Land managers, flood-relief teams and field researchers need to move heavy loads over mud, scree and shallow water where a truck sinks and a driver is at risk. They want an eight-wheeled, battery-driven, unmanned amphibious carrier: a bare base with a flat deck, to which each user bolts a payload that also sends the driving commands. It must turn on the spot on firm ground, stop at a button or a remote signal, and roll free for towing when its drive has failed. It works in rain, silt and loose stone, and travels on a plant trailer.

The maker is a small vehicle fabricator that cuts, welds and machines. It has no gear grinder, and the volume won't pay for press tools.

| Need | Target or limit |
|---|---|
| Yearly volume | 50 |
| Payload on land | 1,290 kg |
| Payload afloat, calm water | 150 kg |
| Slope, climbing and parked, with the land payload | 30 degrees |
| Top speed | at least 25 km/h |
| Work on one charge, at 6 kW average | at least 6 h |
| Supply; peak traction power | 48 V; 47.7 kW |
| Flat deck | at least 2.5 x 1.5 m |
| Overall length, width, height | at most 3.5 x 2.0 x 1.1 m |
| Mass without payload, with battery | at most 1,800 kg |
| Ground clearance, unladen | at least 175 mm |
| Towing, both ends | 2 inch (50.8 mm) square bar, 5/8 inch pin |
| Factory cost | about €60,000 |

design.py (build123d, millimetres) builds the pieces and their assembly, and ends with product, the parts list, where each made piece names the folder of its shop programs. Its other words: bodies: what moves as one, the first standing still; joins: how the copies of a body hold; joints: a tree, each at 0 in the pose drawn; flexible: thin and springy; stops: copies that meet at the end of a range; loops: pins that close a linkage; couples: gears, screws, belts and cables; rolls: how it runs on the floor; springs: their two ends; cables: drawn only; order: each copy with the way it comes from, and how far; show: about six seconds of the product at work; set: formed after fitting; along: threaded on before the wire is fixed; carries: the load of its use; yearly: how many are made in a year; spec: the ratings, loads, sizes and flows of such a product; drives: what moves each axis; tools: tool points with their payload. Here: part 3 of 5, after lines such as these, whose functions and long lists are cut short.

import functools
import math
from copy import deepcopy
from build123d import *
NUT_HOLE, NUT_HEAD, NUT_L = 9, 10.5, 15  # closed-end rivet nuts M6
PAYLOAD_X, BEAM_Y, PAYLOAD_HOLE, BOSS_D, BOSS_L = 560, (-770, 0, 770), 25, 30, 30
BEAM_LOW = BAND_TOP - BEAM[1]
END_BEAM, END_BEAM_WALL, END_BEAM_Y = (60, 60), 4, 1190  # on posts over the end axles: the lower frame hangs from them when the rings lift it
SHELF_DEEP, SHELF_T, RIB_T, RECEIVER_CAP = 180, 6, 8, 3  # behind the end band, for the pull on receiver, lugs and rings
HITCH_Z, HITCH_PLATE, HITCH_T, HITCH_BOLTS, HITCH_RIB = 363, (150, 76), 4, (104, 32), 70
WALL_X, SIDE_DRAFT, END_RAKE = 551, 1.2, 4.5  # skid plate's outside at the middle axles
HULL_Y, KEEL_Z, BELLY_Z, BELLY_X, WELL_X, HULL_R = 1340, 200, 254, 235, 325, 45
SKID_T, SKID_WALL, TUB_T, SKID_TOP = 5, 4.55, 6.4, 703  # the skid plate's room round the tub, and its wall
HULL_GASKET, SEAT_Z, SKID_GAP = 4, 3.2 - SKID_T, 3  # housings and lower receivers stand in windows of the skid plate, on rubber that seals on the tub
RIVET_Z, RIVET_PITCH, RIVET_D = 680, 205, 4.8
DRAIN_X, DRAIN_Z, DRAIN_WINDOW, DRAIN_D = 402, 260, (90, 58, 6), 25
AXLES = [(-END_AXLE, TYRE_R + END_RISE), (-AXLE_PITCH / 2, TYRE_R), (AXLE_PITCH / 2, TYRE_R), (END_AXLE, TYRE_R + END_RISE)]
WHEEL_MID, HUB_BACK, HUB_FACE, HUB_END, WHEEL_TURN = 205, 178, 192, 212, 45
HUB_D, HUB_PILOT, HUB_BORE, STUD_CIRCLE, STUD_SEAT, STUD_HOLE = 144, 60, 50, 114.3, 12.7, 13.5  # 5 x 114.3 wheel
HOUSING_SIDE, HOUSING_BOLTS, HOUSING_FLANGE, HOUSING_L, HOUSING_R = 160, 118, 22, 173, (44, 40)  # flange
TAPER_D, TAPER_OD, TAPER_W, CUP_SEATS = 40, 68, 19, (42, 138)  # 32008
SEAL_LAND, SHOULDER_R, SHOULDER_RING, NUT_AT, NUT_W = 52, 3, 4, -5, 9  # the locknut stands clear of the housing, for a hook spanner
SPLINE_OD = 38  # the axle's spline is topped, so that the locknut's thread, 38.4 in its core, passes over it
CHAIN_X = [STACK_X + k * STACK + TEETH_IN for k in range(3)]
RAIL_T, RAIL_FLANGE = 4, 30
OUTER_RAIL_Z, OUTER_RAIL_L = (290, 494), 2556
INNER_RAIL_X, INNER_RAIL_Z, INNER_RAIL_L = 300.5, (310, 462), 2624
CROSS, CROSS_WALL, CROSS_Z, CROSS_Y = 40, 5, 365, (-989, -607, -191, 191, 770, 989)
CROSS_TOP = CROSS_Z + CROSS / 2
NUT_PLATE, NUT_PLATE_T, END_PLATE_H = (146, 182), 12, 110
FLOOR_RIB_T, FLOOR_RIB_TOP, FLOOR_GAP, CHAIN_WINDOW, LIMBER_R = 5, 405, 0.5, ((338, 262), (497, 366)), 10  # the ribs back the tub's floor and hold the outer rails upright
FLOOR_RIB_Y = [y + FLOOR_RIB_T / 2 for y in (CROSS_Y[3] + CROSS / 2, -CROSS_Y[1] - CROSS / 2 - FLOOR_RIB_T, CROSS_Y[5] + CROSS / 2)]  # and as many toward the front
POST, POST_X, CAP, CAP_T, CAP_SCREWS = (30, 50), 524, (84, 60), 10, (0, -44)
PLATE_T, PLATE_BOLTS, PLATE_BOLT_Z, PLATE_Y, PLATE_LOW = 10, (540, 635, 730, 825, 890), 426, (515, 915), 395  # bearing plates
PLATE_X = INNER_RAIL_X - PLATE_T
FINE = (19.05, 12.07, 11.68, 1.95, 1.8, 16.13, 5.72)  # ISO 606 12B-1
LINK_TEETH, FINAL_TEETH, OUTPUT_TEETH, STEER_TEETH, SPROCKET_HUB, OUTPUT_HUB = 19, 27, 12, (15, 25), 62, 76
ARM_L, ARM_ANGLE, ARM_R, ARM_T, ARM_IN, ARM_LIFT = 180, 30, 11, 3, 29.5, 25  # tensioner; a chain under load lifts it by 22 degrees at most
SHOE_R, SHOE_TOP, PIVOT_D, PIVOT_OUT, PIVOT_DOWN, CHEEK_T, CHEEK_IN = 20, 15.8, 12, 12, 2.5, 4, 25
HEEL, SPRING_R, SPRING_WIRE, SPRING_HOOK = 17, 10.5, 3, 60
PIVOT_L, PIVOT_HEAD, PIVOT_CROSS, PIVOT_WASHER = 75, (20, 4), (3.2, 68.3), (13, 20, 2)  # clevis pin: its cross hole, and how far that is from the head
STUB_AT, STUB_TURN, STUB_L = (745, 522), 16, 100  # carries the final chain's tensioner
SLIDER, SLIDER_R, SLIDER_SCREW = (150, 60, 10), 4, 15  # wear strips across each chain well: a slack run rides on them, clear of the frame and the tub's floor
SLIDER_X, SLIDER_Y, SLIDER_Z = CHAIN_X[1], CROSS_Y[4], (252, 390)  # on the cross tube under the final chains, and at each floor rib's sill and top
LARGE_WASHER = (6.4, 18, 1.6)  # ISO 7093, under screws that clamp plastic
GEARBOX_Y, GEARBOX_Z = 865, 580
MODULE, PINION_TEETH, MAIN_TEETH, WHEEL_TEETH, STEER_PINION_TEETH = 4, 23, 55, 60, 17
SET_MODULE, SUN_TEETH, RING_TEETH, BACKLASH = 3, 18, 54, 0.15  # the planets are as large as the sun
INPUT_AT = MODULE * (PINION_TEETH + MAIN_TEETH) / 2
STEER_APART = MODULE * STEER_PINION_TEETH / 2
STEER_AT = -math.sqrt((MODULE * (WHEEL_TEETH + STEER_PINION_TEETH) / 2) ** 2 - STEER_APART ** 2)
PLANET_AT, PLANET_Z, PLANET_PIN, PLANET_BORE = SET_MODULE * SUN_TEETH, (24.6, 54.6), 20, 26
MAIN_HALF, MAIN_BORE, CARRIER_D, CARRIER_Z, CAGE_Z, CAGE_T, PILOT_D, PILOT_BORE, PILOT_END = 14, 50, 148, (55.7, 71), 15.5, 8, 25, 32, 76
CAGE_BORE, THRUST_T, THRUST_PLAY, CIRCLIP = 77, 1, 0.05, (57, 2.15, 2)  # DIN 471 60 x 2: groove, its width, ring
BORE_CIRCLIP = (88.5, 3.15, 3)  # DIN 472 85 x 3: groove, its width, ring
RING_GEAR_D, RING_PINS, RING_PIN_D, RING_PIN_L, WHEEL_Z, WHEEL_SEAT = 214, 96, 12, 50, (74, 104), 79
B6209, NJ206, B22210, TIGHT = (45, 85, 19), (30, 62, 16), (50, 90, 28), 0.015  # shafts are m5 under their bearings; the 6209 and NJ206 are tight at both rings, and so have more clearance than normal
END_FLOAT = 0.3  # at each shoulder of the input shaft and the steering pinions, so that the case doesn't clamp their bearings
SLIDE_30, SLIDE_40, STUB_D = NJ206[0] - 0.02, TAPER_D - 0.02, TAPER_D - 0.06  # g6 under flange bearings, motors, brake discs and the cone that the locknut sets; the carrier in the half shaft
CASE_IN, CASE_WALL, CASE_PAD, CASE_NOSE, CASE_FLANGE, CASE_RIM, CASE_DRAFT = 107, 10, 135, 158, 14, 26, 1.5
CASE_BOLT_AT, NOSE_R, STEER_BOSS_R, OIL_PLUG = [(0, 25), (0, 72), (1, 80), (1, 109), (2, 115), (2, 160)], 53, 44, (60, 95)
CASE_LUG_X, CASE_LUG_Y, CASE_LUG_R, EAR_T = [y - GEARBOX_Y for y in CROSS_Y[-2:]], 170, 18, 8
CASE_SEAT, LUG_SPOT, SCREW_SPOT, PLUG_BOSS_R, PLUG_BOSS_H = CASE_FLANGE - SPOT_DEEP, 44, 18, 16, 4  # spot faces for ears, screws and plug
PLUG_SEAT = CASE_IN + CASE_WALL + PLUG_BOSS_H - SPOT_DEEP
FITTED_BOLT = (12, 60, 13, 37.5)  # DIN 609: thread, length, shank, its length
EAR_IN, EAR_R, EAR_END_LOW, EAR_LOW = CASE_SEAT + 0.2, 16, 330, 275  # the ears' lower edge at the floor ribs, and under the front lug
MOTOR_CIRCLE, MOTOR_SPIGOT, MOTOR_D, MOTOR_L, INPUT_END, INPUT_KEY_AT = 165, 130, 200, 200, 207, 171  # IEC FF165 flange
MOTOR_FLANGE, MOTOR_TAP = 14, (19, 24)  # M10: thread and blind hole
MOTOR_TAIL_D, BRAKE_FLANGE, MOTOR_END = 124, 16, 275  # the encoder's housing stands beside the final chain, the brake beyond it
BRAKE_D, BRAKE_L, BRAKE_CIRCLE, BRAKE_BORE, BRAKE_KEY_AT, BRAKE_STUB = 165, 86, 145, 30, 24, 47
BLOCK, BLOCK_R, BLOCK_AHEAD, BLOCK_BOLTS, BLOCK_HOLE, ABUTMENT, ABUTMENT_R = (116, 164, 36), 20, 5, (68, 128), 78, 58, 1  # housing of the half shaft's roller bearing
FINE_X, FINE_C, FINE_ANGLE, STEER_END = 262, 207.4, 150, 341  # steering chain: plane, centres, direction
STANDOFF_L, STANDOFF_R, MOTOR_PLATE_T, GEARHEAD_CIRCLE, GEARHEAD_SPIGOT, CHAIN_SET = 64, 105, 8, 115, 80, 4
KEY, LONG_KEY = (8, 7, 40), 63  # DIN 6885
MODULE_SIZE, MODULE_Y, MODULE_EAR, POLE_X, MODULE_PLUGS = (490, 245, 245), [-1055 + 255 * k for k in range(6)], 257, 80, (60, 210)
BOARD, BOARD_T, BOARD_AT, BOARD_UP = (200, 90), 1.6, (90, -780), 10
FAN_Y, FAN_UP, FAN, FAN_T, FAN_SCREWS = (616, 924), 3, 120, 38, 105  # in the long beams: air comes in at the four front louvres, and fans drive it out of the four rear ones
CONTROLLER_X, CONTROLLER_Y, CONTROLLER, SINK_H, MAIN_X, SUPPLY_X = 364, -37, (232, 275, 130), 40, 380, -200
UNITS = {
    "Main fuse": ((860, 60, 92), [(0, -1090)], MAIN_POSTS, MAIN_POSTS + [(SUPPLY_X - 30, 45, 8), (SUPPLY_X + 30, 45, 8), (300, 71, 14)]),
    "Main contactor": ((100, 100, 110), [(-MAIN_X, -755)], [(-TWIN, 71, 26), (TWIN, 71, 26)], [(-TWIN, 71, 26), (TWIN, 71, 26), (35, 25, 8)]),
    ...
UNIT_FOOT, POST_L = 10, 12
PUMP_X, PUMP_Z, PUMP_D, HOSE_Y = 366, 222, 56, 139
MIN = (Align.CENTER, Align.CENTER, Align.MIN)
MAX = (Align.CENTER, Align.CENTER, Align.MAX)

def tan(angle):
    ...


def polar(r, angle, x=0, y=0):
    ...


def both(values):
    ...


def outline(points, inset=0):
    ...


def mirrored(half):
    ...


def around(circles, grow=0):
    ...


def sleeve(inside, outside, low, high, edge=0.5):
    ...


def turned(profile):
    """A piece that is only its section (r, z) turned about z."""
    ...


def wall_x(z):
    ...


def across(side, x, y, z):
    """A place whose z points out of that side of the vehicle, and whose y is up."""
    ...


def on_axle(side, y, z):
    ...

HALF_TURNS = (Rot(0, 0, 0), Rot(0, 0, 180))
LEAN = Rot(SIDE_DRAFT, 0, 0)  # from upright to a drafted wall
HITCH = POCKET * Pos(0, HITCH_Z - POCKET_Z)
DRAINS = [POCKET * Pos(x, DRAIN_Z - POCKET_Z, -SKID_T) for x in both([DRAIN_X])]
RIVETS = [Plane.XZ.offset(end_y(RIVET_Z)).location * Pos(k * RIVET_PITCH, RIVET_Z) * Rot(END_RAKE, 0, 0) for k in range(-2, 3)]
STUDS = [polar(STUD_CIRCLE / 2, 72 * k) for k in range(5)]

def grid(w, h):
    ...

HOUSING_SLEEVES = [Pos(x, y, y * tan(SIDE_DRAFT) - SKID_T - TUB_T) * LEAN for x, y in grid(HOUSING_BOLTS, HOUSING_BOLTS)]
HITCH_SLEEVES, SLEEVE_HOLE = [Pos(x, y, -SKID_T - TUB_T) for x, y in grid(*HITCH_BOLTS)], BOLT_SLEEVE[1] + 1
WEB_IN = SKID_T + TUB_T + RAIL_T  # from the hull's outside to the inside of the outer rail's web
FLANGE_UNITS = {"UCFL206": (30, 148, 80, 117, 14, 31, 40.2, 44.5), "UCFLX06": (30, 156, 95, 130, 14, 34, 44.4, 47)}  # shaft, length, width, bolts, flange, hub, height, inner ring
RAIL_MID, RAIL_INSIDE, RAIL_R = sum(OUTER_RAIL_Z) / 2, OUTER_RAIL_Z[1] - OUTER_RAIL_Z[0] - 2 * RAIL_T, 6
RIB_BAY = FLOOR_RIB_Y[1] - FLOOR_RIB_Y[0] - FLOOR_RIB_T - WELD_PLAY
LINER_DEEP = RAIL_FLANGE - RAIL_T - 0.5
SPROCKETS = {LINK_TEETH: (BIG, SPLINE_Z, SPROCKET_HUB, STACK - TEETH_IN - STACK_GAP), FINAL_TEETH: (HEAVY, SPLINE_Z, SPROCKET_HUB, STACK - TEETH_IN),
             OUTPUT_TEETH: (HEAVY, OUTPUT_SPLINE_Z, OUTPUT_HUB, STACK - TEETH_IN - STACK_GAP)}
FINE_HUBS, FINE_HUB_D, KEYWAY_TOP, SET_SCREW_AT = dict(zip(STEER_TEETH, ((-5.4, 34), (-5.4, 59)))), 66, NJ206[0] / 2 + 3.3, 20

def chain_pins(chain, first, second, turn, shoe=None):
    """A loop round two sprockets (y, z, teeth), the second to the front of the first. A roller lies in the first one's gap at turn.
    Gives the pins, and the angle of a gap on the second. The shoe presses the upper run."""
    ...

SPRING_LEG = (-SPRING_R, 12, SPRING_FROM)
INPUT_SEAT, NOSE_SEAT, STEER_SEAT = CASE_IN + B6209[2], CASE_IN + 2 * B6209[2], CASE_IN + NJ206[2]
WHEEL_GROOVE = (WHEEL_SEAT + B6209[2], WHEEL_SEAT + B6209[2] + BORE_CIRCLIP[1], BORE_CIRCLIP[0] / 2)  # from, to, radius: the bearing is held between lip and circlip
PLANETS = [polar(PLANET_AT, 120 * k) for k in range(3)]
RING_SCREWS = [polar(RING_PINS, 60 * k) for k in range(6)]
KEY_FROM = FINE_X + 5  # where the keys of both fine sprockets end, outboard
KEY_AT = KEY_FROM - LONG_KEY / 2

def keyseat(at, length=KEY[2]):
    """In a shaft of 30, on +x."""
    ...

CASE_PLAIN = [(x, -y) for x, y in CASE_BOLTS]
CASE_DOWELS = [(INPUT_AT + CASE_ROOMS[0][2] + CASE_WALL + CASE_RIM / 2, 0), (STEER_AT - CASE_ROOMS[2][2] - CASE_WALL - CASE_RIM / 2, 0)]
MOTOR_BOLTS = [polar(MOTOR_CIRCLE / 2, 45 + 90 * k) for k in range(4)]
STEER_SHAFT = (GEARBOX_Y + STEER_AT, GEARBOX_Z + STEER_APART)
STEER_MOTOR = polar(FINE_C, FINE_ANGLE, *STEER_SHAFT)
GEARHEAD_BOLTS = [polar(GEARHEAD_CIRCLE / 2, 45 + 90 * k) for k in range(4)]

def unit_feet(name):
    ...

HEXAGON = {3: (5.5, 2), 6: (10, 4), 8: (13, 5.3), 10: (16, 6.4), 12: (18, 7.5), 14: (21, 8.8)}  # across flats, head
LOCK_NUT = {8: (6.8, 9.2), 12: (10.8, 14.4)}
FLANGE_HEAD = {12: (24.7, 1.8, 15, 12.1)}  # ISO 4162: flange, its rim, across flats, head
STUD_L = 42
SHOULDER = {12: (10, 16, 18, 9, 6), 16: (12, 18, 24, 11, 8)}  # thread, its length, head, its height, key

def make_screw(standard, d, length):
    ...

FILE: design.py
def make_flange_bolt(d, length):
    flange, rim, flats, high = FLANGE_HEAD[d]
    with BuildPart() as bolt:
        add(turned([(0, -length), (d / 2, -length), (d / 2, 0), (flange / 2, 0), (flange / 2, rim), (0, rim + flange / 2 * tan(20))]))
        with BuildSketch():
            RegularPolygon(flats / 2, 6, major_radius=False)
        extrude(amount=high)
    return bolt.part


def make_fitted_bolt():
    d, length, shank, plain = FITTED_BOLT
    with BuildPart() as bolt:
        add(make_screw("ISO4017", d, length))
        Cylinder(shank / 2, plain, align=MAX)
    return bolt.part


def make_nut(d, flats, high, top=0):
    with BuildPart() as nut:
        with BuildSketch():
            RegularPolygon(flats / 2, 6, major_radius=False)
        extrude(amount=high)
        if top:
            Cylinder(0.46 * flats, top, align=MIN)
        Hole(d / 2)
    return nut.part


def make_cap_nut():
    with BuildPart() as nut:
        add(make_nut(10, 17, 8))
        add(turned([(5, 8), (7.5, 8), (7.5, 18, 4), (0, 18), (0, 15), (5, 15)]))
    return nut.part


def make_rivet_nut(grip):
    r = NUT_HOLE / 2
    return turned([(0, -NUT_L), (r, -NUT_L, -1), (r, -grip - 2), (6, -grip - 2, -0.5), (6, -grip), (r, -grip), (r, 0), (NUT_HEAD / 2, 0), (NUT_HEAD / 2, 0.5), (3, 0.5), (3, 1.5 - NUT_L), (0, 1.5 - NUT_L)])


def make_lock_nut(d):
    return make_nut(d, HEXAGON[d][0], *LOCK_NUT[d])


def make_ring(inside, outside, high):
    return turned(sleeve(inside, outside, 0, high, 0))


def make_pin(d, length, edge=0.5):
    return turned([(0, 0), (d / 2, 0, -edge), (d / 2, length, -edge), (0, length)])


def make_wheel_stud():
    knurl = STUD_SEAT / 2 + 0.03
    return turned([(0, -4), (9, -4), (9, 0), (knurl, 0), (knurl, HUB_FACE - HUB_BACK), (6, HUB_FACE - HUB_BACK), (6, STUD_L, -1), (0, STUD_L)])


def make_wheel_nut():
    with BuildPart() as nut:
        add(turned([(6, 0), (11.5, 0), (11.5, 5), (9, 6), (9, 24), (7.5, 32, 5), (0, 32), (0, 25), (6, 25)]))
        with BuildSketch(Plane.XY.offset(5)):
            RegularPolygon(9.5, 6, major_radius=False)
            Circle(7, mode=Mode.SUBTRACT)
        extrude(amount=16)
    return nut.part


def make_hub_cap():
    bore, bead = HUB_PILOT / 2 + 0.1, HUB_PILOT / 2 - 0.5
    return turned([(bore, 0), (35, 0), (35, 2), (32.5, 3), (32, 32, 8), (0, 34), (0, 31), (29, 29, 5), (bore, 12), (bore, 6.1), (bead, 5.7), (bead, 3.6), (bore, 1.9)])


def make_axle_nut():  # KMK8
    with BuildPart() as nut:
        add(turned([(20, 0), (29, 0), (29, 6), (25, NUT_W), (20, NUT_W)]))
        with PolarLocations(29, 4):
            Box(5, 6, 3 * NUT_W, mode=Mode.SUBTRACT)
    return nut.part


def make_cup():
    return turned([(TAPER_OD / 2, 0, 1), (TAPER_OD / 2, 14.5), (31.8, 14.5), (28.2, 0)])


def make_cone():  # with its rollers as one ring
    return turned([(TAPER_D / 2, 0), (23, 0), (23, 2), (28.64, 2), (32.1, 16), (26.5, 16), (26.5, TAPER_W), (TAPER_D / 2, TAPER_W, 1)])


def make_ball_bearing(size, inner):  # balls or rollers are one ring with the outer race
    d, outside, w = size
    low, high = d / 2 + 0.14 * (outside - d), outside / 2 - 0.14 * (outside - d)
    if inner:
        return turned([(d / 2, 0, -0.5), (low, 0), (low, w), (d / 2, w, -0.5)])
    return turned([(low + 0.03, 1), (high, 1), (high, 0), (outside / 2, 0, -0.5), (outside / 2, w, -0.5), (high, w), (high, w - 1), (low + 0.03, w - 1)])


def make_roller_bearing(inner):  # rollers and seals are one ring with the outer race, which they hold on the inner ring's two sloping raceways
    d, outside, w = B22210
    foot, ridge = ABUTMENT / 2, ABUTMENT / 2 + 2.5
    raceways = [(foot, 1), (ridge, w / 2), (foot, w - 1)]
    if inner:
        return turned([(d / 2, 0, -1.1), (foot, 0), *raceways, (foot, w), (d / 2, w, -1.1)])
    return turned([(BLOCK_HOLE / 2 + 1, 1), (BLOCK_HOLE / 2 + 1, 0), (outside / 2, 0, -1.1), (outside / 2, w, -1.1), (BLOCK_HOLE / 2 + 1, w), (BLOCK_HOLE / 2 + 1, w - 1)] + [(r + 0.03, z) for r, z in reversed(raceways)])


def make_circlip():
    inner, back, lug, wide, gap = CIRCLIP[0] / 2, 5.8, 7.4, 5, 6.3
    with BuildPart() as ring:
        with BuildSketch():
            with Locations((0, 0.2 * back)):
                Circle(inner + 0.8 * back)
            with Locations((0, -0.6 * inner)):
                Rectangle(gap + 2 * wide, inner, align=(Align.CENTER, Align.MAX))
            Circle(inner + lug, mode=Mode.INTERSECT)
            Circle(inner, mode=Mode.SUBTRACT)
            Rectangle(gap, 2 * inner, align=(Align.CENTER, Align.MAX), mode=Mode.SUBTRACT)
            with Locations([(x, -inner - lug / 2) for x in both([(gap + wide) / 2])]):
                Circle(1.25, mode=Mode.SUBTRACT)
        extrude(amount=CIRCLIP[2])
    return ring.part


def make_bore_circlip():
    outer, back, lug, wide, gap = BORE_CIRCLIP[0] / 2, 7, 8.6, 7, 18
    with BuildPart() as ring:
        with BuildSketch():
            Circle(outer)
            with Locations((0, -0.2 * back)):
                Circle(outer - 0.8 * back, mode=Mode.SUBTRACT)
            Rectangle(gap + 2 * wide, outer, align=(Align.CENTER, Align.MAX))
            Circle(outer, mode=Mode.INTERSECT)
            Circle(outer - lug, mode=Mode.SUBTRACT)
            Rectangle(gap, 2 * outer, align=(Align.CENTER, Align.MAX), mode=Mode.SUBTRACT)
            with Locations([(x, -math.sqrt((outer - 0.6 * lug) ** 2 - x ** 2)) for x in both([(gap + wide) / 2])]):
                Circle(1.75, mode=Mode.SUBTRACT)
        extrude(amount=BORE_CIRCLIP[2])
    return ring.part


def make_seal(d, outside, w):
    r, o = d / 2, outside / 2
    return turned([(r, 0.4), (r + 2, 0), (o, 0, -0.5), (o, w), (o - 2, w), (o - 2, 2.2), (r + 2.6, 2.2), (r + 2.6, w - 0.5), (r + 1.8, w - 0.5), (r, 0.72 * w), (r + 1.5, 2), (r, 0.9)])


def make_flange_unit(name, inner):
    d, length, width, bolts, flange, hub, high, ring = FLANGE_UNITS[name]
    if inner:
        with BuildPart() as collar:
            add(turned(sleeve(d, ring, 2.1, high, 0.6)))
            with Locations(Plane.XZ.offset(-ring / 2) * Pos(0, high - 5)):
                Hole(3, ring / 2 - d / 2 + 1)  # grub screw
        return collar.part
    with BuildPart() as unit:
        extrude(around([(bolts / 2, 0, (length - bolts) / 2), (0, 0, width / 2), (-bolts / 2, 0, (length - bolts) / 2), (0, 0, width / 2)]), flange)
        with Locations((0, 0, flange)):
            Cone(width / 2 - 2, 0.46 * width, hub - flange, align=MIN)
        Hole(ring / 2 + 0.03)
        with Locations((0, 0, 0), (0, 0, hub)):
            Hole(0.38 * width, 3)
        with Locations([(x, 0) for x in both([bolts / 2])]):
            Hole(8)
    return unit.part


def make_key(length):
    with BuildPart() as key:
        with BuildSketch():
            SlotOverall(length, KEY[0], rotation=90)
        extrude(amount=KEY[1])
    return key.part


def make_shoulder_screw(d, long):
    size, tip, head, high, key = SHOULDER[d]
    with BuildPart() as screw:
        add(turned([(0, high), (0, -long - tip), (size / 2, -long - tip, -0.6), (size / 2, -long), (d / 2, -long), (d / 2, 0), (head / 2, 0), (head / 2, high, -1)]))
        with BuildSketch(Plane.XY.offset(high)):
            RegularPolygon(key / 2, 6, major_radius=False)
        extrude(amount=-5, mode=Mode.SUBTRACT)
    return screw.part


def make_clevis_pin():
    with BuildPart() as pin:
        add(turned([(0, -PIVOT_L), (PIVOT_D / 2, -PIVOT_L, -1.5), (PIVOT_D / 2, 0), (PIVOT_HEAD[0] / 2, 0), (PIVOT_HEAD[0] / 2, PIVOT_HEAD[1], -1), (0, PIVOT_HEAD[1])]))
        with Locations(Plane.XZ * Pos(0, -PIVOT_CROSS[1])):
            Hole(PIVOT_CROSS[0] / 2)
    return pin.part


def make_split_pin():  # with its legs bent apart; the wire's section is square
    with BuildPart() as pin:
        with BuildSketch(Plane.XZ):
            add(outline(mirrored([(1.1, 2), (1.1, -PIVOT_D), (6.5, -PIVOT_D), (6.5, -PIVOT_D - 1.2)])))
            with Locations((0, 2.7)):
                Circle(2.8)
                Circle(1.4, mode=Mode.SUBTRACT)
        extrude(amount=1.1, both=True)
    return pin.part


def make_plug(d, length, head, high):
    with BuildPart() as plug:
        Cylinder(d / 2, length, align=MAX)
        Cylinder(head / 2, 3, align=MIN)
        if d == DRAIN_D:
            Cylinder(d / 2, 6, align=MIN)
            Box(d, 5, high, align=MIN, rotation=(0, 0, 25))
        else:
            with BuildSketch(Plane.XY.offset(3)):
                RegularPolygon(8.5, 6, major_radius=False)
            extrude(amount=high - 3)
    return plug.part


def make_rivet(grip):
    return turned([(0, 2), (0, -grip - 3), (3.5, -grip - 3, -1), (3.5, -grip), (RIVET_D / 2, -grip), (RIVET_D / 2, 0), (5.5, 0), (5.5, 0.5), (3, 2)])


def make_hose_outlet():
    return turned([(7.5, 12), (7.5, -36), (9.5, -36), (9.5, -14), (12.5, -12), (12.5, 0), (17, 0), (17, 3), (11, 4), (11, 12)])


BRAKE_BOLTS = [polar(BRAKE_CIRCLE / 2, 30 + 120 * k) for k in range(3)]
MOTOR_POSTS, MOTOR_BOX_END = [(-40, 130, 20), (0, 130, 20), (40, 130, 20), (0, 160, 12)], 123  # U, V, W and the plug for sensors and blower
GEARHEAD_L, STEER_MOTOR_L, STEER_BOX_END = 90, 210, 110
MOTOR_FACE_X = PLATE_X - STANDOFF_L - MOTOR_PLATE_T
STEER_POSTS = [(0, -40, 16), (0, 0, 16), (0, 40, 16), (22, -60, 10)]


def make_traction_motor():
    r = MOTOR_D / 2
    with BuildPart() as motor:
        ribs = [p for z in range(30, MOTOR_L - 30, 20) for p in ((r, z), (r - 7, z), (r - 7, z + 10), (r, z + 10))]
        add(turned([(27.55, -3.5), (MOTOR_SPIGOT / 2, -3.5), (MOTOR_SPIGOT / 2, 0), (r, 0, -2), *ribs, (r, MOTOR_L, -3), (MOTOR_TAIL_D / 2, MOTOR_L), (MOTOR_TAIL_D / 2, MOTOR_END - BRAKE_FLANGE),
                    (BRAKE_D / 2, MOTOR_END - BRAKE_FLANGE), (BRAKE_D / 2, MOTOR_END), (BRAKE_BORE / 2 + 0.05, MOTOR_END), (BRAKE_BORE / 2 + 0.05, MOTOR_L - 22), (62, MOTOR_L - 22), (62, 26), (27.55, 26)]))
        with BuildSketch(Plane.XY.offset(MOTOR_FLANGE)):  # room for the bolts and their spanner
            with PolarLocations(MOTOR_CIRCLE / 2 + 15, 4, 45):
                SlotCenterToCenter(30, 28)
        extrude(amount=MOTOR_L - 50, mode=Mode.SUBTRACT)
        with Locations((0, 130, MOTOR_BOX_END)):
            Box(120, 90, 90, align=MAX)  # terminal box
        with Locations((0, -r - 20, MOTOR_L / 2)):
            Box(84, 56, 110)  # blower
        with BuildSketch(Plane.XZ.offset(r + 48)):
            with Locations((0, MOTOR_L / 2)):
                Circle(36)
                Circle(14, mode=Mode.SUBTRACT)
        extrude(amount=-20, mode=Mode.SUBTRACT)
        for x, y, d in MOTOR_POSTS:
            with Locations((x, y, MOTOR_BOX_END)):
                Cylinder(d / 2 + 2, POST_L, align=MIN)
        with Locations(MOTOR_BOLTS):
            Hole(5.5, MOTOR_FLANGE)
        with Locations([(x, y, MOTOR_END) for x, y in BRAKE_BOLTS]):
            Hole(4, BRAKE_FLANGE)
    return motor.part


def make_traction_rotor():
    deep = INPUT_END - CASE_PAD + 2
    with BuildPart() as rotor:
        add(turned([(0, deep), (NJ206[0] / 2, deep), (NJ206[0] / 2, 0, -1), (27.5, 0), (27.5, 26.2), (61, 26.2), (61, MOTOR_L - 22.2), (SLIDE_30 / 2, MOTOR_L - 22.2),
                    (SLIDE_30 / 2, MOTOR_END + BRAKE_STUB, -1), (0, MOTOR_END + BRAKE_STUB)]))
        add(keyseat(MOTOR_END + BRAKE_KEY_AT), mode=Mode.SUBTRACT)
        Box(KEYWAY_TOP, KEY[0], deep, align=(Align.MIN, Align.CENTER, Align.MIN), mode=Mode.SUBTRACT)
    return rotor.part


def make_gearhead():
    with BuildPart() as head:
        add(turned([(15.05, -4), (GEARHEAD_SPIGOT / 2, -4), (GEARHEAD_SPIGOT / 2, 0), (77, 0, -2), (77, 24), (72, 24), (72, GEARHEAD_L), (45, GEARHEAD_L), (45, 30), (15.05, 30)]))
        with Locations(GEARHEAD_BOLTS):
            Hole(4, 18)
    return head.part


STEER_KEY_AT = MOTOR_FACE_X - KEY_FROM + KEY[2] / 2


def make_gearhead_output():
    with BuildPart() as output:
        add(turned([(0, -52), (SLIDE_30 / 2, -52, -1), (SLIDE_30 / 2, 30.2), (44, 30.2), (44, GEARHEAD_L - 0.2), (0, GEARHEAD_L - 0.2)]))
        add(keyseat(STEER_KEY_AT), mode=Mode.SUBTRACT)
    return output.part


def make_steering_motor():
    low, high = GEARHEAD_L, GEARHEAD_L + STEER_MOTOR_L
    with BuildPart() as motor:
        add(turned([(15.05, low), (75, low), (75, high - 22), (82, high - 22), (82, high, -2), (15.05, high), (15.05, high - 22), (46, high - 22), (46, low + 20), (15.05, low + 20)]))
        with Locations((-STEER_BOX_END, 0, MOTOR_FACE_X)):
            Box(45, 64, 140, align=(Align.MIN, Align.CENTER, Align.CENTER))  # terminal box
        for y, z, d in STEER_POSTS:
            with Locations(Pos(-STEER_BOX_END, y, MOTOR_FACE_X + z) * Rot(0, -90, 0)):
                Cylinder(d / 2 + 2, POST_L, align=MIN)
        with Locations([(x, y, high) for x, y in BRAKE_BOLTS]):
            Hole(4, 18)
    return motor.part


def make_steering_rotor():
    low, high = GEARHEAD_L, GEARHEAD_L + STEER_MOTOR_L
    with BuildPart() as rotor:
        add(turned([(0, low), (15, low), (15, low + 20.2), (45, low + 20.2), (45, high - 22.2), (SLIDE_30 / 2, high - 22.2), (SLIDE_30 / 2, high + BRAKE_STUB, -1), (0, high + BRAKE_STUB)]))
        add(keyseat(high + BRAKE_KEY_AT), mode=Mode.SUBTRACT)
    return rotor.part


def make_brake():
    r = BRAKE_D / 2
    with BuildPart() as brake:
        add(turned([(30, 0), (r, 0), (r, BRAKE_L, -3), (0, BRAKE_L), (0, BRAKE_STUB + 4), (26, BRAKE_STUB + 4), (26, 20), (63, 20), (63, 8), (30, 8)]))
        with Locations((0, 50, BRAKE_L)):
            Cylinder(6, POST_L, align=MIN)
        with Locations(BRAKE_BOLTS):
            Hole(4.5)
    return brake.part


def make_brake_disc():  # bore H7: it slides onto the motor's shaft, is driven by the key and floats between the brake's plates
    bore, end = BRAKE_BORE / 2, BRAKE_STUB - 1
    with BuildPart() as disc:
        add(turned([(bore, 3), (24, 3), (24, 8.2), (62, 8.2), (62, 19.8), (24, 19.8), (24, end), (bore, end)]))
        Box(KEYWAY_TOP, KEY[0], end, align=(Align.MIN, Align.CENTER, Align.MIN), mode=Mode.SUBTRACT)
    return disc.part


def make_battery_module():
    w, d, h = MODULE_SIZE
    with BuildPart() as module:
        Box(w, d, h, align=MIN)
        fillet(module.edges().filter_by(Axis.Z), 10)
        Box(2 * MODULE_EAR + 16, 80, 6, align=MIN)
        with Locations([(x, 0, h) for x in both([POLE_X])]):
            Cylinder(13, 10, align=MIN)
        with Locations([Pos(-w / 2, y, MODULE_PLUGS[1]) * Rot(0, -90, 0) for y in both(MODULE_PLUGS[:1])]):
            Cylinder(8, POST_L, align=MIN)  # CAN in and out
        with Locations([(x, 0, h + 10) for x in both([POLE_X])]):
            Hole(4, 16)
        with Locations([(x, 0) for x in both([MODULE_EAR])]):
            Hole(3.5)
    return module.part


def make_unit(name):
    (w, d, h), _, front, rear = UNITS[name]
    with BuildPart() as unit:
        Box(w, d, h, align=MIN)
        chamfer(unit.edges().group_by(Axis.Z)[-1], 4)
        Box(w + 26, d, UNIT_FOOT, align=MIN)
        if (w, d, h) == CONTROLLER:  # finned base, blown through by fans of its own
            with Locations([(x, 0, UNIT_FOOT) for x in range(-100, 101, 20)]):
                Box(14, d, SINK_H - UNIT_FOOT, align=MIN, mode=Mode.SUBTRACT)
        for way, posts in ((-1, front), (1, rear)):
            for x, z, size in posts:
                with Locations(Pos(x, way * d / 2, z) * Rot(-90 * way, 0, 0)):
                    Cylinder(size / 2 + 2, POST_L, align=MIN)
        with Locations(unit_feet(name)):
            Hole(3.3)
    return unit.part


def make_louvre():
    with BuildPart() as louvre:
        with BuildSketch():
            RectangleRounded(FAN + 6, FAN + 6, 6)
        extrude(amount=20)
        Hole(FAN / 2 - 5, 6)
        with Locations([Pos(0, y, 13) * Rot(40, 0, 0) for y in range(-40, 41, 16)]):
            Box(FAN - 32, 8, 30, mode=Mode.SUBTRACT)
        with Locations(grid(FAN_SCREWS, FAN_SCREWS)):
            Hole(2, 12)
    return louvre.part


def make_fan():
    with BuildPart() as fan:
        with BuildSketch():
            RectangleRounded(FAN, FAN, 6)
            Circle(FAN / 2 - 3, mode=Mode.SUBTRACT)
            Circle(22)
            with PolarLocations(FAN / 4 + 8, 7):
                Rectangle(FAN / 2 - 18, 5, rotation=15)
            with Locations(grid(FAN_SCREWS, FAN_SCREWS)):
                Circle(2.2, mode=Mode.SUBTRACT)
        extrude(amount=FAN_T)
    return fan.part


def make_pump():
    r, high = PUMP_D / 2, CROSS_Z - PUMP_Z
    with BuildPart() as pump:
        add(turned([(0, 0), (r, 0, -2), (r, 30), (r - 3, 30), (r - 3, 105, 8), (9.5, 105), (9.5, 125), (0, 125)]))
        with Locations((0, r + 4, 10)):
            Box(44, 8, high + 2, align=(Align.CENTER, Align.MAX, Align.MIN))
        with Locations([Plane.XZ * Pos(x, high) for x in both([12])]):
            Hole(2.75)
    return pump.part


PANEL_HEADS = {"stop": [(14, 0), (14, 12), (9, 12), (9, 20), (20, 20), (20, 32, 8), (0, 34)], "socket": [(15, 0), (15, 4), (13, 4), (13, 22), (10, 22), (10, 8), (0, 8)],
               "key": [(15, 0), (15, 10, -2), (9, 10), (9, 14, -1), (0, 14)]}


def make_panel_unit(kind):
    """The panel lies below z = 0, its nut behind it."""
    with BuildPart() as unit:
        add(turned([(0, -45), (10, -45), (10, -14), (11, -14), (11, 0)] + PANEL_HEADS[kind]))
        if kind == "key":
            with Locations((0, 0, 14)):
                Box(2.5, 9, 20, mode=Mode.SUBTRACT)
    return unit.part


def make_board_post():
    with BuildPart() as post:
        add(make_nut(3, 5.5, BOARD_UP))
        Cylinder(1.5, 3, align=MIN)
        Cylinder(1.5, 6, align=MAX)
    return post.part


# ---------------------------------------------------------------- assembly
# Screws without a lock nut go in with thread locker, the case halves with liquid gasket, and window plates and hull fittings with sealant; these aren't drawn
PLACES, BODIES, JOINS, JOINTS, COUPLES, LOOPS, STOPS, SPRINGS = {}, {"frame": []}, [], [], [], [], [], []
HOME, FLIP, SIDES = Location(), Rot(180, 0, 0), {"left": -1, "right": 1}
X, Y, Z = Vector(1, 0, 0), Vector(0, 1, 0), Vector(0, 0, 1)
OUT = Z * 700  # up and out of the hull


def listed(vector):
    return [round(v, 4) for v in vector]


def point(at, *local):
    return listed((at * Pos(*local)).position)


def own(at, way=Z):
    """A direction of a place, in the vehicle."""
    return (at * Pos(way)).position - at.position


def copy(piece, at, body="frame"):
    PLACES.setdefault(piece, []).append(at)
    name = f"{piece}-{len(PLACES[piece])}"
    BODIES.setdefault(body, []).append(name)
    return name


def join(kind, first, *others):
    JOINS.extend([first, other, kind] for other in others)


def hinge(name, at, on="frame", **more):
    JOINTS.append({"name": name, "type": "hinge", "on": on, "moves": name, "at": point(at, 0, 0, 0), "axis": listed(X), **more})
    return name


def couple(follows, drive, between, **how):
    COUPLES.append({"follows": follows, "drive": drive, "between": between, **how})


class Bench(list):
    """The steps in which a group goes together. Moves are given from a piece's place outward."""

    def put(self, names, *moves):
        if isinstance(moves[0] if moves else None, str):
            self.append({"put": names, "in_place": moves[0]})
        elif len(moves) > 1:
            self.append({"put": names, "path": [listed(move) for move in moves]})
        else:
            self.append({"put": names, "from": listed(moves[0].normalized()), "travel": round(moves[0].length, 1)} if moves else {"put": names})
        return names

    def fit(self, piece, at, *moves, body="frame", **joins):
        """One copy; weld=[...], press=[...] name what it is joined to."""
        name = self.put([copy(piece, at, body)], *moves)[0]
        for kind, others in joins.items():
            join(kind, name, *others)
        return name

    def screw(self, piece, places, travel, *before, body="frame"):
        """Copies that come along their own z, after other moves if they are deep in the hull."""
        ways = {}
        for at in places:
            ways.setdefault(tuple(listed(own(at) * travel)), []).append(copy(piece, at, body))
        return [name for way, names in ways.items() for name in self.put(names, Vector(way), *before)]

    def bearing(self, piece, at, housing, turns, *moves, body="frame"):
        """Both rings of a bearing; gives the inner one."""
        outer, inner = self.put([copy(f"{piece} outer", at, body), copy(f"{piece} inner", at, turns)], *moves)
        join("press", outer, housing)
        return inner

    def group(self, name, steps, *moves):
        self.append({"group": name, "steps": steps})
        self.put(["@" + name], *moves)


def meshed(angle, teeth, others, toward):
    """Where a tooth of the next gear stands."""
    return toward + 180 - 180 / others + (toward - angle) * teeth / others


def ring_angle(carrier):
    return carrier + (meshed(0, SUN_TEETH, SUN_TEETH, carrier) - carrier) * SUN_TEETH / RING_TEETH


def steering_angles(carrier):
    """Right pinion, left pinion and left steering gear, for an angle of the right carrier."""
    toward = math.degrees(math.atan2(STEER_APART, STEER_AT))
    right = meshed(ring_angle(carrier), WHEEL_TEETH, STEER_PINION_TEETH, -toward)
    left = meshed(right, STEER_PINION_TEETH, STEER_PINION_TEETH, 90)
    return right, left, meshed(left, STEER_PINION_TEETH, WHEEL_TEETH, toward - 180)


def shaft_at(side, x, y, z, angle):
    """A place on a shaft, turned by an angle that counts from the rear upward on both sides."""
    return across(side, x, y, z) * Rot(0, 0, angle if side > 0 else 180 - angle)


def tensioner_at(way, x, y, z, turn=0):
    return across(way, way * x, y, z) * Rot(0, 0, -turn) * Pos(CROSS / 2 + PIVOT_OUT, -PIVOT_DOWN)


CARRIER_ANGLE = (steering_angles(0)[2] - ring_angle(0)) % (360 / WHEEL_TEETH) * RING_TEETH / (RING_TEETH + SUN_TEETH) / 2
PINION_ANGLES = dict(zip(("right", "left"), steering_angles(CARRIER_ANGLE)))
# Each large chain: its plane, and its tensioner's way, tube (y, z) and turn.
RUNS = {"Final chain": (CHAIN_X[0], -1, STUB_AT, STUB_TURN), "Middle chain": (CHAIN_X[1], 1, (CROSS_Y[2], CROSS_Z), 0),
        "Front chain": (CHAIN_X[2], 1, (CROSS_Y[0], CROSS_Z), 0), "Rear chain": (CHAIN_X[2], -1, (CROSS_Y[-1], CROSS_Z), 0)}
CHAIN_PINS, AXLE_ANGLES, LINKED = {}, [0] * 4, [(*axle, LINK_TEETH) for axle in AXLES]


def upmost(angle, teeth):
    """The same gap a whole number of teeth on, so that the sprocket's set screw points up."""
    return 90 + (angle - 90 + 180 / teeth) % (360 / teeth) - 180 / teeth


def lay_chain(name, rear, front, turn):
    x, way, tube, tilt = RUNS[name]
    CHAIN_PINS[name], angle = chain_pins(SPROCKETS[front[2]][0], rear, front, turn, point(tensioner_at(way, x, *tube, tilt), *polar(ARM_L, ARM_ANGLE))[1:])
    return upmost(angle, front[2])


AXLE_ANGLES[2] = lay_chain("Final chain", (GEARBOX_Y, GEARBOX_Z, OUTPUT_TEETH), (*AXLES[2], FINAL_TEETH), CARRIER_ANGLE)
AXLE_ANGLES[1] = lay_chain("Middle chain", LINKED[2], LINKED[1], AXLE_ANGLES[2])
AXLE_ANGLES[0] = lay_chain("Front chain", LINKED[1], LINKED[0], AXLE_ANGLES[1])
AXLE_ANGLES[3] = upmost(AXLE_ANGLES[2] - lay_chain("Rear chain", LINKED[3], LINKED[2], 0), LINK_TEETH)
lay_chain("Rear chain", LINKED[3], LINKED[2], AXLE_ANGLES[3])
CHAIN_PINS["Steering chain"], STEER_ANGLE = chain_pins(FINE, (*STEER_SHAFT, STEER_TEETH[1]), (*STEER_MOTOR, STEER_TEETH[0]), PINION_ANGLES["left"])
STACKS = [{2: "Axle sprocket"}, {1: "Twin sprocket", 2: "Axle sprocket"}, {0: "Final sprocket", 1: "Twin sprocket", 2: "Axle sprocket"}, {2: "Axle sprocket"}]
RADIAL = Plane.YZ.offset(NJ206[0] / 2 - 4).location  # the floor of a keyseat


def weld_cheeks(bench, at, tube):
    return [bench.fit("Tensioner cheek", at * Pos(0, 0, z), own(at, X) * 30, weld=[tube]) for z in (CHEEK_IN, -CHEEK_IN - CHEEK_T)]


def weld_nuts(bench, unit, at, t, plate):
    for nut in bench.screw("Weld nut M14", [at * Pos(x, 0, -t) * FLIP for x in both([FLANGE_UNITS[unit][3] / 2])], 20):
        join("weld", plate, nut)


def set_nuts(bench, piece, sheet, places):
    for nut in bench.screw(piece, places, 25):
        join("stake", nut, sheet)

def fit_flange_unit(piece, unit, bolt, at, turns, travel):
    """Gives the place of its grub screw, which is run down when the shaft is in."""
    d, _, _, bolts, flange, _, high, _ = FLANGE_UNITS[unit]
    order.put([copy(f"{piece} outer", at), copy(f"{piece} inner", at, turns)], own(at) * travel, OUT)
    order.screw(bolt, [at * Pos(x, 0, flange) for x in both([bolts / 2])], 50, OUT)
    return at * Pos(0, d / 2 + 5, high - 5) * Rot(-90, 0, 0)


def fit_tensioner(bench, hand, run, tube, *way_in):
    side, (x, way, place, tilt) = SIDES[hand], RUNS[run]
    at = tensioner_at(way, side * x, *place, tilt)
    name, unit, lever = f"{hand} {run.lower()} tensioner", Bench(), at * Rot(0, 0, ARM_ANGLE)
    hinge(name, at, axis=listed(own(at)), range=[0, ARM_LIFT])
    arm = unit.fit("Tensioner arm", lever, body=name)
    shoe = unit.fit("Tensioner shoe", lever * Pos(ARM_L, 0), own(lever, X) * 45, body=name)
    outboard, half = (HOME, FLIP)[::way * side], ARM_IN + ARM_T
    unit.screw("Shoe bolt", [lever * Pos(ARM_L, 0) * outboard[0] * Pos(0, 0, half)], 85, body=name)
    unit.screw("Lock nut M8", [lever * Pos(ARM_L, 0) * outboard[1] * Pos(0, 0, half)], 20, body=name)
    spring = unit.fit("Tensioner spring", at, own(at) * -3.2, own(lever, Y) * 50)
    bench.group(name, unit, own(lever, X) * 50, Z * 150, *way_in)
    head, tip = outboard[::-1] if x == CHAIN_X[2] else outboard  # the outer ones are pinned from inboard
    round_rail = lambda end: [Z * 80, X * (-60 * side)] * (end is outboard[0]) + [OUT] if way_in else [own(at, X) * 80]
    bench.screw("Pivot pin", [at * head * Pos(0, 0, half)], PIVOT_L + 1, *round_rail(head), body=name)
    bench.screw("Pivot washer", [at * tip * Pos(0, 0, half)], 12, *round_rail(tip), body=name)
    bench.screw("Split pin", [at * Pos(own(tip) * (PIVOT_CROSS[1] - half)) * Pos(0, PIVOT_D / 2) * Rot(-90, 0, 0)], 600, body=name)
    SPRINGS.append({"copy": spring, "from": ["frame", point(at, *SPRING_LEG)], "to": [name, point(lever, SPRING_HOOK, 0, ARM_IN + ARM_T)]})
    STOPS.append({"joint": name, "at": ARM_LIFT, "between": [arm, tube]})
    return name, shoe


# The lower frame is one MIG weldment, coated after welding.
order, frame = Bench(), Bench()
inner_rails = [frame.fit("Inner rail", HOME)]
floor_ribs = {y: frame.fit("Floor rib", Plane.XZ.offset(-y).location, Y * math.copysign(INNER_RAIL_L / 2, y), weld=inner_rails) for y in both(FLOOR_RIB_Y)}
inner_rails.append(frame.fit("Inner rail", HALF_TURNS[1], Y * INNER_RAIL_L, weld=floor_ribs.values()))
ears = [frame.fit("Gearbox ear", Plane.YZ.offset(x).location, Z * 150, weld=[floor_ribs[y] for y in FLOOR_RIB_Y[1:]]) for x in both([EAR_IN + EAR_T / 2])]
tubes = {y: frame.fit({CROSS_Y[3]: "Pump tube", SLIDER_Y: "Slider tube"}.get(y, "Cross tube"), Pos(0, y, CROSS_Z), X * -2 * WALL_X,
                      weld=inner_rails + [rib for v, rib in floor_ribs.items() if abs(v - y) < CROSS] + ears * (y in CROSS_Y[-2:])) for y in CROSS_Y}
for turn in HALF_TURNS:
    at = turn * HITCH * Pos(0, 0, -SKID_T - TUB_T)
    rib = frame.fit("End rib", at * Pos(0, RIB_T / 2, -NUT_PLATE_T) * Rot(90, 0, 0), own(at) * 100, weld=inner_rails)
    frame.fit("End plate", at, own(at) * 30, weld=inner_rails + [rib])
for (hand, side), turn, inner_rail in zip(SIDES.items(), HALF_TURNS[::-1], inner_rails[::-1]):
    for y, z in AXLES:
        weld_nuts(frame, "UCFLX06", across(side, INNER_RAIL_X + RAIL_T, y, z), RAIL_T, inner_rail)
    for y in PLATE_BOLTS:
        frame.fit("Weld nut M14", across(side, INNER_RAIL_X + RAIL_T, y, PLATE_BOLT_Z), X * (30 * side), weld=[inner_rail])
    frame.fit("Chain guard", Pos(side * CHAIN_X[0], sum(FLOOR_RIB_Y[:2]) / 2, KEEL_Z + SKID_T + TUB_T + 2 * FLOOR_GAP), Z * -40, weld=[floor_ribs[y] for y in FLOOR_RIB_Y[:2]])
    for x, way, place, _ in list(RUNS.values())[1:]:
        weld_cheeks(frame, tensioner_at(way, side * x, *place), tubes[place[0]])
    rail_side, liners = Bench(), []
    rail = rail_side.fit("Outer rail", turn)
    for y, z in AXLES:
        rail_side.fit("Nut plate", on_axle(side, y, z) * Pos(0, 0, -WEB_IN - NUT_PLATE_T / 2) * LEAN * (FLIP if z > RAIL_MID else HOME), X * (-50 * side), weld=[rail])
        liners.append(rail_side.fit("End liner" if z > RAIL_MID else "Rail liner", on_axle(side, y, RAIL_MID) * Pos(0, 0, -WEB_IN - LINER_DEEP) * LEAN * HALF_TURNS[side * y < 0], X * (-50 * side), weld=[rail]))
    for y in (*BEAM_Y, *both([END_BEAM_Y])):
        post = rail_side.fit("Post", Pos(0, y) * turn * Pos(POST_X, 0, OUTER_RAIL_Z[1]), Z * 30, weld=[rail])
        rail_side.fit("Post cap", Pos(0, y) * turn * Pos(POST_X, 0, BEAM_LOW - CAP_T), Z * 30, weld=[post])
    frame.group(f"{hand} rail", rail_side, X * (60 * side))
    join("weld", rail, *tubes.values(), *floor_ribs.values())
    for liner, (y, _) in zip(liners, AXLES):
        join("weld", liner, *[rib for v, rib in floor_ribs.items() if abs(v - y) < RIB_BAY])
frame.fit("Battery tray", Pos(0, sum(MODULE_Y) / 6, CROSS_TOP), OUT, weld=[tubes[y] for y in CROSS_Y[:4]])

# The sliders go onto the coated frame. On a rib, the upper one faces the nearest axle and the lower one the other way.
chassis, on_ribs = Bench(), []
chassis.group("lower frame", frame)
for y in floor_ribs:
    to_axle = math.copysign(1, min((v - y for v, _ in AXLES), key=abs))
    on_ribs += [Pos(x, y + way * FLOOR_RIB_T / 2, z) * Rot(-90 * way, 0, 0) for way, z in zip(both([to_axle]), SLIDER_Z) for x in both([SLIDER_X])]
for places, way_in in (([Pos(x, SLIDER_Y, CROSS_TOP) for x in both([SLIDER_X])], [30]), (on_ribs, [90, OUT])):
    chassis.screw("Chain slider", places, *way_in)
    for piece, under in (("Large washer", 0), ("Screw M6x20", LARGE_WASHER[2])):
        chassis.screw(piece, [at * Pos(x, 0, SLIDER[2] + under) for at in places for x in both([SLIDER_SCREW])], *way_in)

# Hull
tub = order.fit("Tub", HOME)
for turn in HALF_TURNS:
    skid = order.fit("Skid plate", turn, own(turn, Vector(0, -275, -550)))  # each half is pushed on from below its own end
    for rivet in order.screw("Rivet", [turn * at for at in RIVETS], 20):
        join("stake", rivet, tub, skid)
    order.screw("Drain plug", [turn * at for at in DRAINS], 40)
    order.screw("Plastic nut", [turn * at * Pos(0, 0, -TUB_T) * FLIP for at in DRAINS], 20)
order.group("chassis", chassis, OUT)
for end, turn in zip(("front", "rear"), HALF_TURNS):
    hitch, at = Bench(), turn * HITCH * Pos(0, 0, SEAT_Z)
    order.screw("Bolt sleeve", [turn * HITCH * place for place in HITCH_SLEEVES], 30)
    order.screw("Hitch gasket", [turn * HITCH * Pos(0, 0, -SKID_T)], 60)
    bracket = hitch.fit("Hitch bracket", at)
    hitch.fit("Receiver", at * Pos(0, 0, HITCH_T), own(at) * 60, weld=[bracket])
    order.group(f"{end} hitch", hitch, own(at) * 60)
    order.screw("Hitch bolt", [at * Pos(x, y, HITCH_T) for x, y in grid(*HITCH_BOLTS)], 50)

# Axles
sprockets, tensioners = {}, {}
for hand, side in SIDES.items():
    out = X * side
    for run in list(RUNS)[1:]:
        tensioners[hand, run] = fit_tensioner(order, hand, run, tubes[RUNS[run][2][0]], Y * (60 * RUNS[run][1]) + Z * 20, Vector(-130 * side, 0, 10), OUT)
    for k, (y, z) in enumerate(AXLES):
        at, name = on_axle(side, y, z), f"{hand} wheel {k + 1}"
        hinge(name, at)
        turning, hub_at = shaft_at(side, wall_x(z), y, z, AXLE_ANGLES[k]), at * Rot(0, 0, WHEEL_TURN)
        grub = fit_flange_unit("Axle bearing", "UCFLX06", "Bolt M14x30", across(side, INNER_RAIL_X + RAIL_T, y, z), name, 40)
        stub, unit = Bench(), Bench()
        axle = stub.fit("Axle", turning, body=name)
        hub = stub.fit("Hub", hub_at, out * 30, body=name, weld=[axle])
        join("press", hub, *stub.screw("Wheel stud", [hub_at * Pos(u, v, HUB_BACK) for u, v in STUDS], -40, body=name))
        stub.fit("Shoulder ring", turning, out * -420, body=name)
        housing = unit.fit("Axle housing", at)
        cone = unit.bearing("Taper bearing", at * Pos(0, 0, CUP_SEATS[1]), housing, name, out * 40)
        unit.bearing("Taper bearing", at * Pos(0, 0, CUP_SEATS[0]) * FLIP, housing, name, out * -50)
        unit.fit("Axle seal", at * Pos(0, 0, HOUSING_L - 1) * FLIP, out * 15, press=[housing])
        unit.group(f"{name} axle", stub, out * 450)
        join("press", axle, cone)
        unit.fit("Axle seal", at * Pos(0, 0, 4), out * -280, press=[housing])
        unit.fit("Seal sleeve", turning, out * -280, body=name)
        unit.fit("Axle nut", turning * Pos(0, 0, NUT_AT) * FLIP, out * -280, body=name)
        order.screw("Bolt sleeve", [at * place for place in HOUSING_SLEEVES], 30)
        order.fit("Housing gasket", at * Pos(0, 0, -SKID_T) * LEAN, out * 30)
        set_screws, welded = [], Bench()
        for place, piece in STACKS[k].items():
            on_spline = shaft_at(side, CHAIN_X[place], y, z, AXLE_ANGLES[k])
            set_screws += [on_spline * Plane.YZ.offset(SPLINE_OD / 2 + 12).location * Pos(0, SET_SCREW_AT)] * (piece != "Final sprocket")
            if len(STACKS[k]) > 1:  # welded together, so that the torque for other wheels doesn't pass through the axle
                inboard = [sprockets[hand, k, place - 1]] if welded else []
                sprockets[hand, k, place] = welded.fit(piece, on_spline, *[out * 30] * len(inboard), body=name, weld=inboard)
            else:
                round_cap = [Z * 200, out * -60] * (z > RAIL_MID)  # a post stands over each end axle
                sprockets[hand, k, place] = order.fit(piece, on_spline, *round_cap, OUT, body=name)
        if welded:
            order.group(f"{name} sprockets", welded, OUT)
        order.group(f"{name} axle unit", unit, out * 270)
        for u in both([HOUSING_BOLTS / 2]):  # their flanges come round the hub
            order.screw("Housing bolt", [at * Pos(u, v, HOUSING_FLANGE) for v in both([HOUSING_BOLTS / 2])], 55, own(at, X) * math.copysign(20, u), out * 200)
        order.screw("Grub screw", [grub], 600, body=name)
        order.screw("Set screw", set_screws, 600, body=name)


def fit_brake(bench, at, on_rotor, turns):
    bench.screw("Key", [on_rotor * RADIAL * Pos(0, BRAKE_KEY_AT)], 10, body=turns)
    bench.put([copy("Brake", at), copy("Brake disc", on_rotor, turns)], own(at) * 55)
    bench.screw("Screw M8x100", [at * Pos(x, y, BRAKE_L) for x, y in BRAKE_BOLTS], 105)


def fit_keyed(bench, piece, key, on_shaft, key_at, at, body):
    bench.screw(key, [on_shaft * RADIAL * Pos(0, key_at)], 10, body=body)
    sprocket = bench.fit(piece, at, X * -140, body=body)
    bench.screw("Set screw", [at * RADIAL * Pos(0, SET_SCREW_AT, KEY[1] + 12)], 20, body=body)
    return sprocket


# Gearbox
CENTRE, INPUT_ANGLE = across(1, 0, GEARBOX_Y, GEARBOX_Z), meshed(0, MAIN_TEETH, PINION_TEETH, 0)
HALVES = {"left": CENTRE * FLIP, "right": CENTRE}
hinge("traction", CENTRE * Pos(INPUT_AT, 0))
hinge("sun shaft", CENTRE)
sun_group, gearbox = Bench(), Bench()
sun = sun_group.fit("Sun shaft", CENTRE, body="sun shaft")
main_gear = sun_group.fit("Main gear", CENTRE, X * 100, body="sun shaft")
for half in HALVES.values():
    sun_group.fit("Circlip", half * Pos(0, 0, MAIN_HALF + CIRCLIP[1] - CIRCLIP[2] - THRUST_PLAY), own(half) * 70, body="sun shaft", snap=[sun])
    sun_group.fit("Sun washer", half * Pos(0, 0, PLANET_Z[1] + THRUST_PLAY), own(half) * 30, body="sun shaft")
input_shaft = copy("Input shaft", CENTRE * Pos(INPUT_AT, 0) * Rot(0, 0, INPUT_ANGLE), "traction")
couple("sun shaft", "traction", [main_gear, input_shaft], ratio=-PINION_TEETH / MAIN_TEETH)
pinions, pinion_groups, cases, case_groups, sets = {}, {hand: Bench() for hand in SIDES}, {}, {}, {}
for hand, side in SIDES.items():
    at = HALVES[hand] * Pos(STEER_AT, -STEER_APART) * Rot(0, 0, side * PINION_ANGLES[hand])
    pinions[hand] = pinion_groups[hand].fit("Steering shaft" if side < 0 else "Steering pinion", at, body=hinge(f"{hand} pinion", at))
for (hand, side), other in zip(SIDES.items(), ("right", "left")):
    half, out, unit = HALVES[hand], X * side, Bench()
    on_carrier, on_ring = half * Rot(0, 0, side * CARRIER_ANGLE), half * Rot(0, 0, side * ring_angle(CARRIER_ANGLE))
    name = hinge(f"{hand} carrier", half, "sun shaft")
    carrier = unit.fit("Carrier", on_carrier, body=name)
    unit.fit("Pilot bearing", on_carrier * Pos(0, 0, CARRIER_Z[0] + 1), out * -30, body=name, press=[carrier])
    pins = unit.screw("Planet pin", [on_carrier * Pos(x, y, CAGE_Z) for x, y in PLANETS], -30, body=name)
    join("press", carrier, *pins)
    unit.screw("Planet washer", [on_carrier * Pos(x, y, PLANET_Z[1] + THRUST_PLAY) for x, y in PLANETS], -45, body=name)
    for k, (x, y) in enumerate(PLANETS):
        at = half * Pos(polar(PLANET_AT, side * CARRIER_ANGLE + 120 * k)) * Rot(0, 0, meshed(0, SUN_TEETH, SUN_TEETH, side * CARRIER_ANGLE + 120 * k))
        planet_name, planet_group = hinge(f"{hand} planet {k + 1}", at, name), Bench()
        planet = planet_group.fit("Planet", at, body=planet_name)
        planet_group.fit("Planet bearing", at * Pos(0, 0, PLANET_Z[0]), out * 35, body=planet_name, press=[planet])
        unit.group(planet_name, planet_group, out * -45)
        couple(planet_name, name, [planet, sun], ratio=1)
    unit.screw("Planet washer", [on_carrier * Pos(x, y, PLANET_Z[0] - THRUST_PLAY - THRUST_T) for x, y in PLANETS], -20, body=name)
    unit.fit("Carrier plate", on_carrier * Pos(0, 0, CAGE_Z), out * -20, body=name, press=pins)
    wheel_name, wheel_group = hinge(f"{hand} steering gear", half), Bench()
    wheel = wheel_group.fit("Steering gear", on_ring, body=wheel_name)
    join("press", carrier, wheel_group.bearing("Bearing 6209", half * Pos(0, 0, WHEEL_SEAT), wheel, name, out * 30, body=wheel_name))
    wheel_group.fit("Bore circlip", on_ring * Pos(0, 0, WHEEL_GROOVE[0] + THRUST_PLAY), out * 20, body=wheel_name, snap=[wheel])
    unit.group(wheel_name, wheel_group, out * 155)
    ring_name = hinge(f"{hand} ring gear", half, name)
    ring = unit.fit("Ring gear", on_ring, out * -70, body=ring_name)
    unit.screw("Shoulder screw", [on_ring * Pos(x, y, WHEEL_Z[0] - RING_PIN_L) * FLIP for x, y in RING_SCREWS], 70, body=wheel_name)
    unit.fit("Bearing spacer", on_carrier, out * 130, body=name)
    couple(ring_name, planet_name, [ring, planet], ratio=SUN_TEETH / RING_TEETH)
    couple(wheel_name, f"{hand} pinion", [wheel, pinions[hand]], ratio=-STEER_PINION_TEETH / WHEEL_TEETH)
    LOOPS.append({"between": [ring_name, wheel_name], "at": point(on_ring, *RING_SCREWS[0], 50), "axis": listed(X)})
    sets[hand], shell = unit, Bench()
    case = cases[hand] = shell.fit("Gearbox case", half)
    for x, z, turns, shaft_name in ((0, INPUT_SEAT, name, carrier), (0, CASE_IN, name, carrier), (INPUT_AT, CASE_IN + END_FLOAT, "traction", input_shaft)):
        join("press", shaft_name, shell.bearing("Bearing 6209", half * Pos(x, 0, z), case, turns, out * -150))
    for y, whose in ((-STEER_APART, hand), (STEER_APART, other)):  # an NJ bearing comes apart: its inner ring is pressed onto the bare pinion, rib to the shoulder, and slides into the rollers later
        at = half * Pos(STEER_AT, y, CASE_IN)
        shell.fit("Bearing NJ206 outer", at * Pos(0, 0, END_FLOAT), out * -150, press=[case])
        pinion_groups[whose].fit("Bearing NJ206 inner", at, out * (STEER_END - CASE_IN + 10), body=f"{whose} pinion", press=[pinions[whose]])
    shell.screw("Oil plug" if side < 0 else "Breather plug", [half * Pos(*OIL_PLUG, PLUG_SEAT)], 50)
    case_groups[hand] = shell
couple("right pinion", "left pinion", [pinions["right"], pinions["left"]], ratio=-1)
gearbox.group("left case", case_groups["left"])
join("press", cases["left"], *gearbox.screw("Dowel", [CENTRE * Pos(x, y, -12) for x, y in CASE_DOWELS], 30))
gearbox.group("left planetary set", sets["left"], X * 230)
gearbox.group("left pinion", pinion_groups["left"], X * 350)
gearbox.group("right pinion", pinion_groups["right"], X * 150)
gearbox.group("sun", sun_group, X * 210)
gearbox.put([input_shaft], X * 320)
gearbox.group("right planetary set", sets["right"], X * 180)
gearbox.group("right case", case_groups["right"], X * 240)
gearbox.screw("Screw M8x30", [half * Pos(x, y, CASE_SEAT) for half in HALVES.values() for x, y in CASE_PLAIN], 35)
for hand, side in SIDES.items():
    half = HALVES[hand]  # the seals go in when the case is shut, over a fitting sleeve
    gearbox.fit("Output seal", half * Pos(0, 0, CASE_NOSE - 1) * FLIP, X * (80 * side), press=[cases[hand]])
    gearbox.fit("Steering seal" if side < 0 else "Sealing cap", half * Pos(STEER_AT, -STEER_APART, CASE_PAD - 1) * FLIP, X * (220 * side), press=[cases[hand]])
    gearbox.screw("Long key", [PLACES["Input shaft"][0] * RADIAL * Pos(0, side * INPUT_KEY_AT)], 10, body="traction")
    motor_at, on_rotor, motor = across(side, CASE_PAD, GEARBOX_Y + INPUT_AT, GEARBOX_Z), HALVES[hand] * Pos(INPUT_AT, 0, CASE_PAD) * Rot(0, 0, side * INPUT_ANGLE), Bench()
    motor.put([copy("Traction motor", motor_at), copy("Traction rotor", on_rotor, "traction")])
    fit_brake(motor, motor_at * Pos(0, 0, MOTOR_END), on_rotor * Pos(0, 0, MOTOR_END), "traction")
    gearbox.group(f"{hand} motor", motor, X * (80 * side))
    for x, y in MOTOR_BOLTS:
        gearbox.screw("Bolt M10x30", [motor_at * Pos(x, y, MOTOR_FLANGE)], 125, own(motor_at, Vector(x, y).normalized()) * 45)
steering_sprocket = fit_keyed(gearbox, "Steering sprocket", "Long key", PLACES["Steering shaft"][0], KEY_AT, shaft_at(1, -FINE_X, *STEER_SHAFT, PINION_ANGLES["left"]), "left pinion")

# Bearing plates
STEER_BEARING = across(-1, INNER_RAIL_X, *STEER_SHAFT)
for hand, side in SIDES.items():
    support = Bench()
    plate = support.fit(f"{hand.title()} bearing plate", Plane.YZ.offset(side * (PLATE_X + PLATE_T / 2)).location)
    stub = support.fit("Tensioner stub", across(side, INNER_RAIL_X, *STUB_AT) * Rot(0, 0, side * STUB_TURN), X * (30 * side), weld=[plate])
    weld_cheeks(support, tensioner_at(-1, side * CHAIN_X[0], *STUB_AT, STUB_TURN), stub)
    if side < 0:
        weld_nuts(support, "UCFL206", STEER_BEARING, PLATE_T, plate)
    tensioners[hand, "Final chain"] = fit_tensioner(support, hand, "Final chain", stub)
    order.group(f"{hand} support", support, OUT)
    order.screw("Bolt M14x30", [across(side, PLATE_X, y, PLATE_BOLT_Z) * FLIP for y in PLATE_BOLTS], 100, OUT)
order.group("gearbox", gearbox, OUT)
for x in CASE_LUG_X:
    for piece, turn in (("Fitted bolt", HOME), ("Lock nut M12", FLIP)):
        order.screw(piece, [CENTRE * Pos(x, -CASE_LUG_Y) * turn * Pos(0, 0, EAR_IN + EAR_T)], 200, Y * (-290 - x), OUT)

# Final drives and chains
order.screw("Grub screw", [fit_flange_unit("Flange unit 30", "UCFL206", "Bolt M14x35", STEER_BEARING, "left pinion", 50)], 400, body="left pinion")
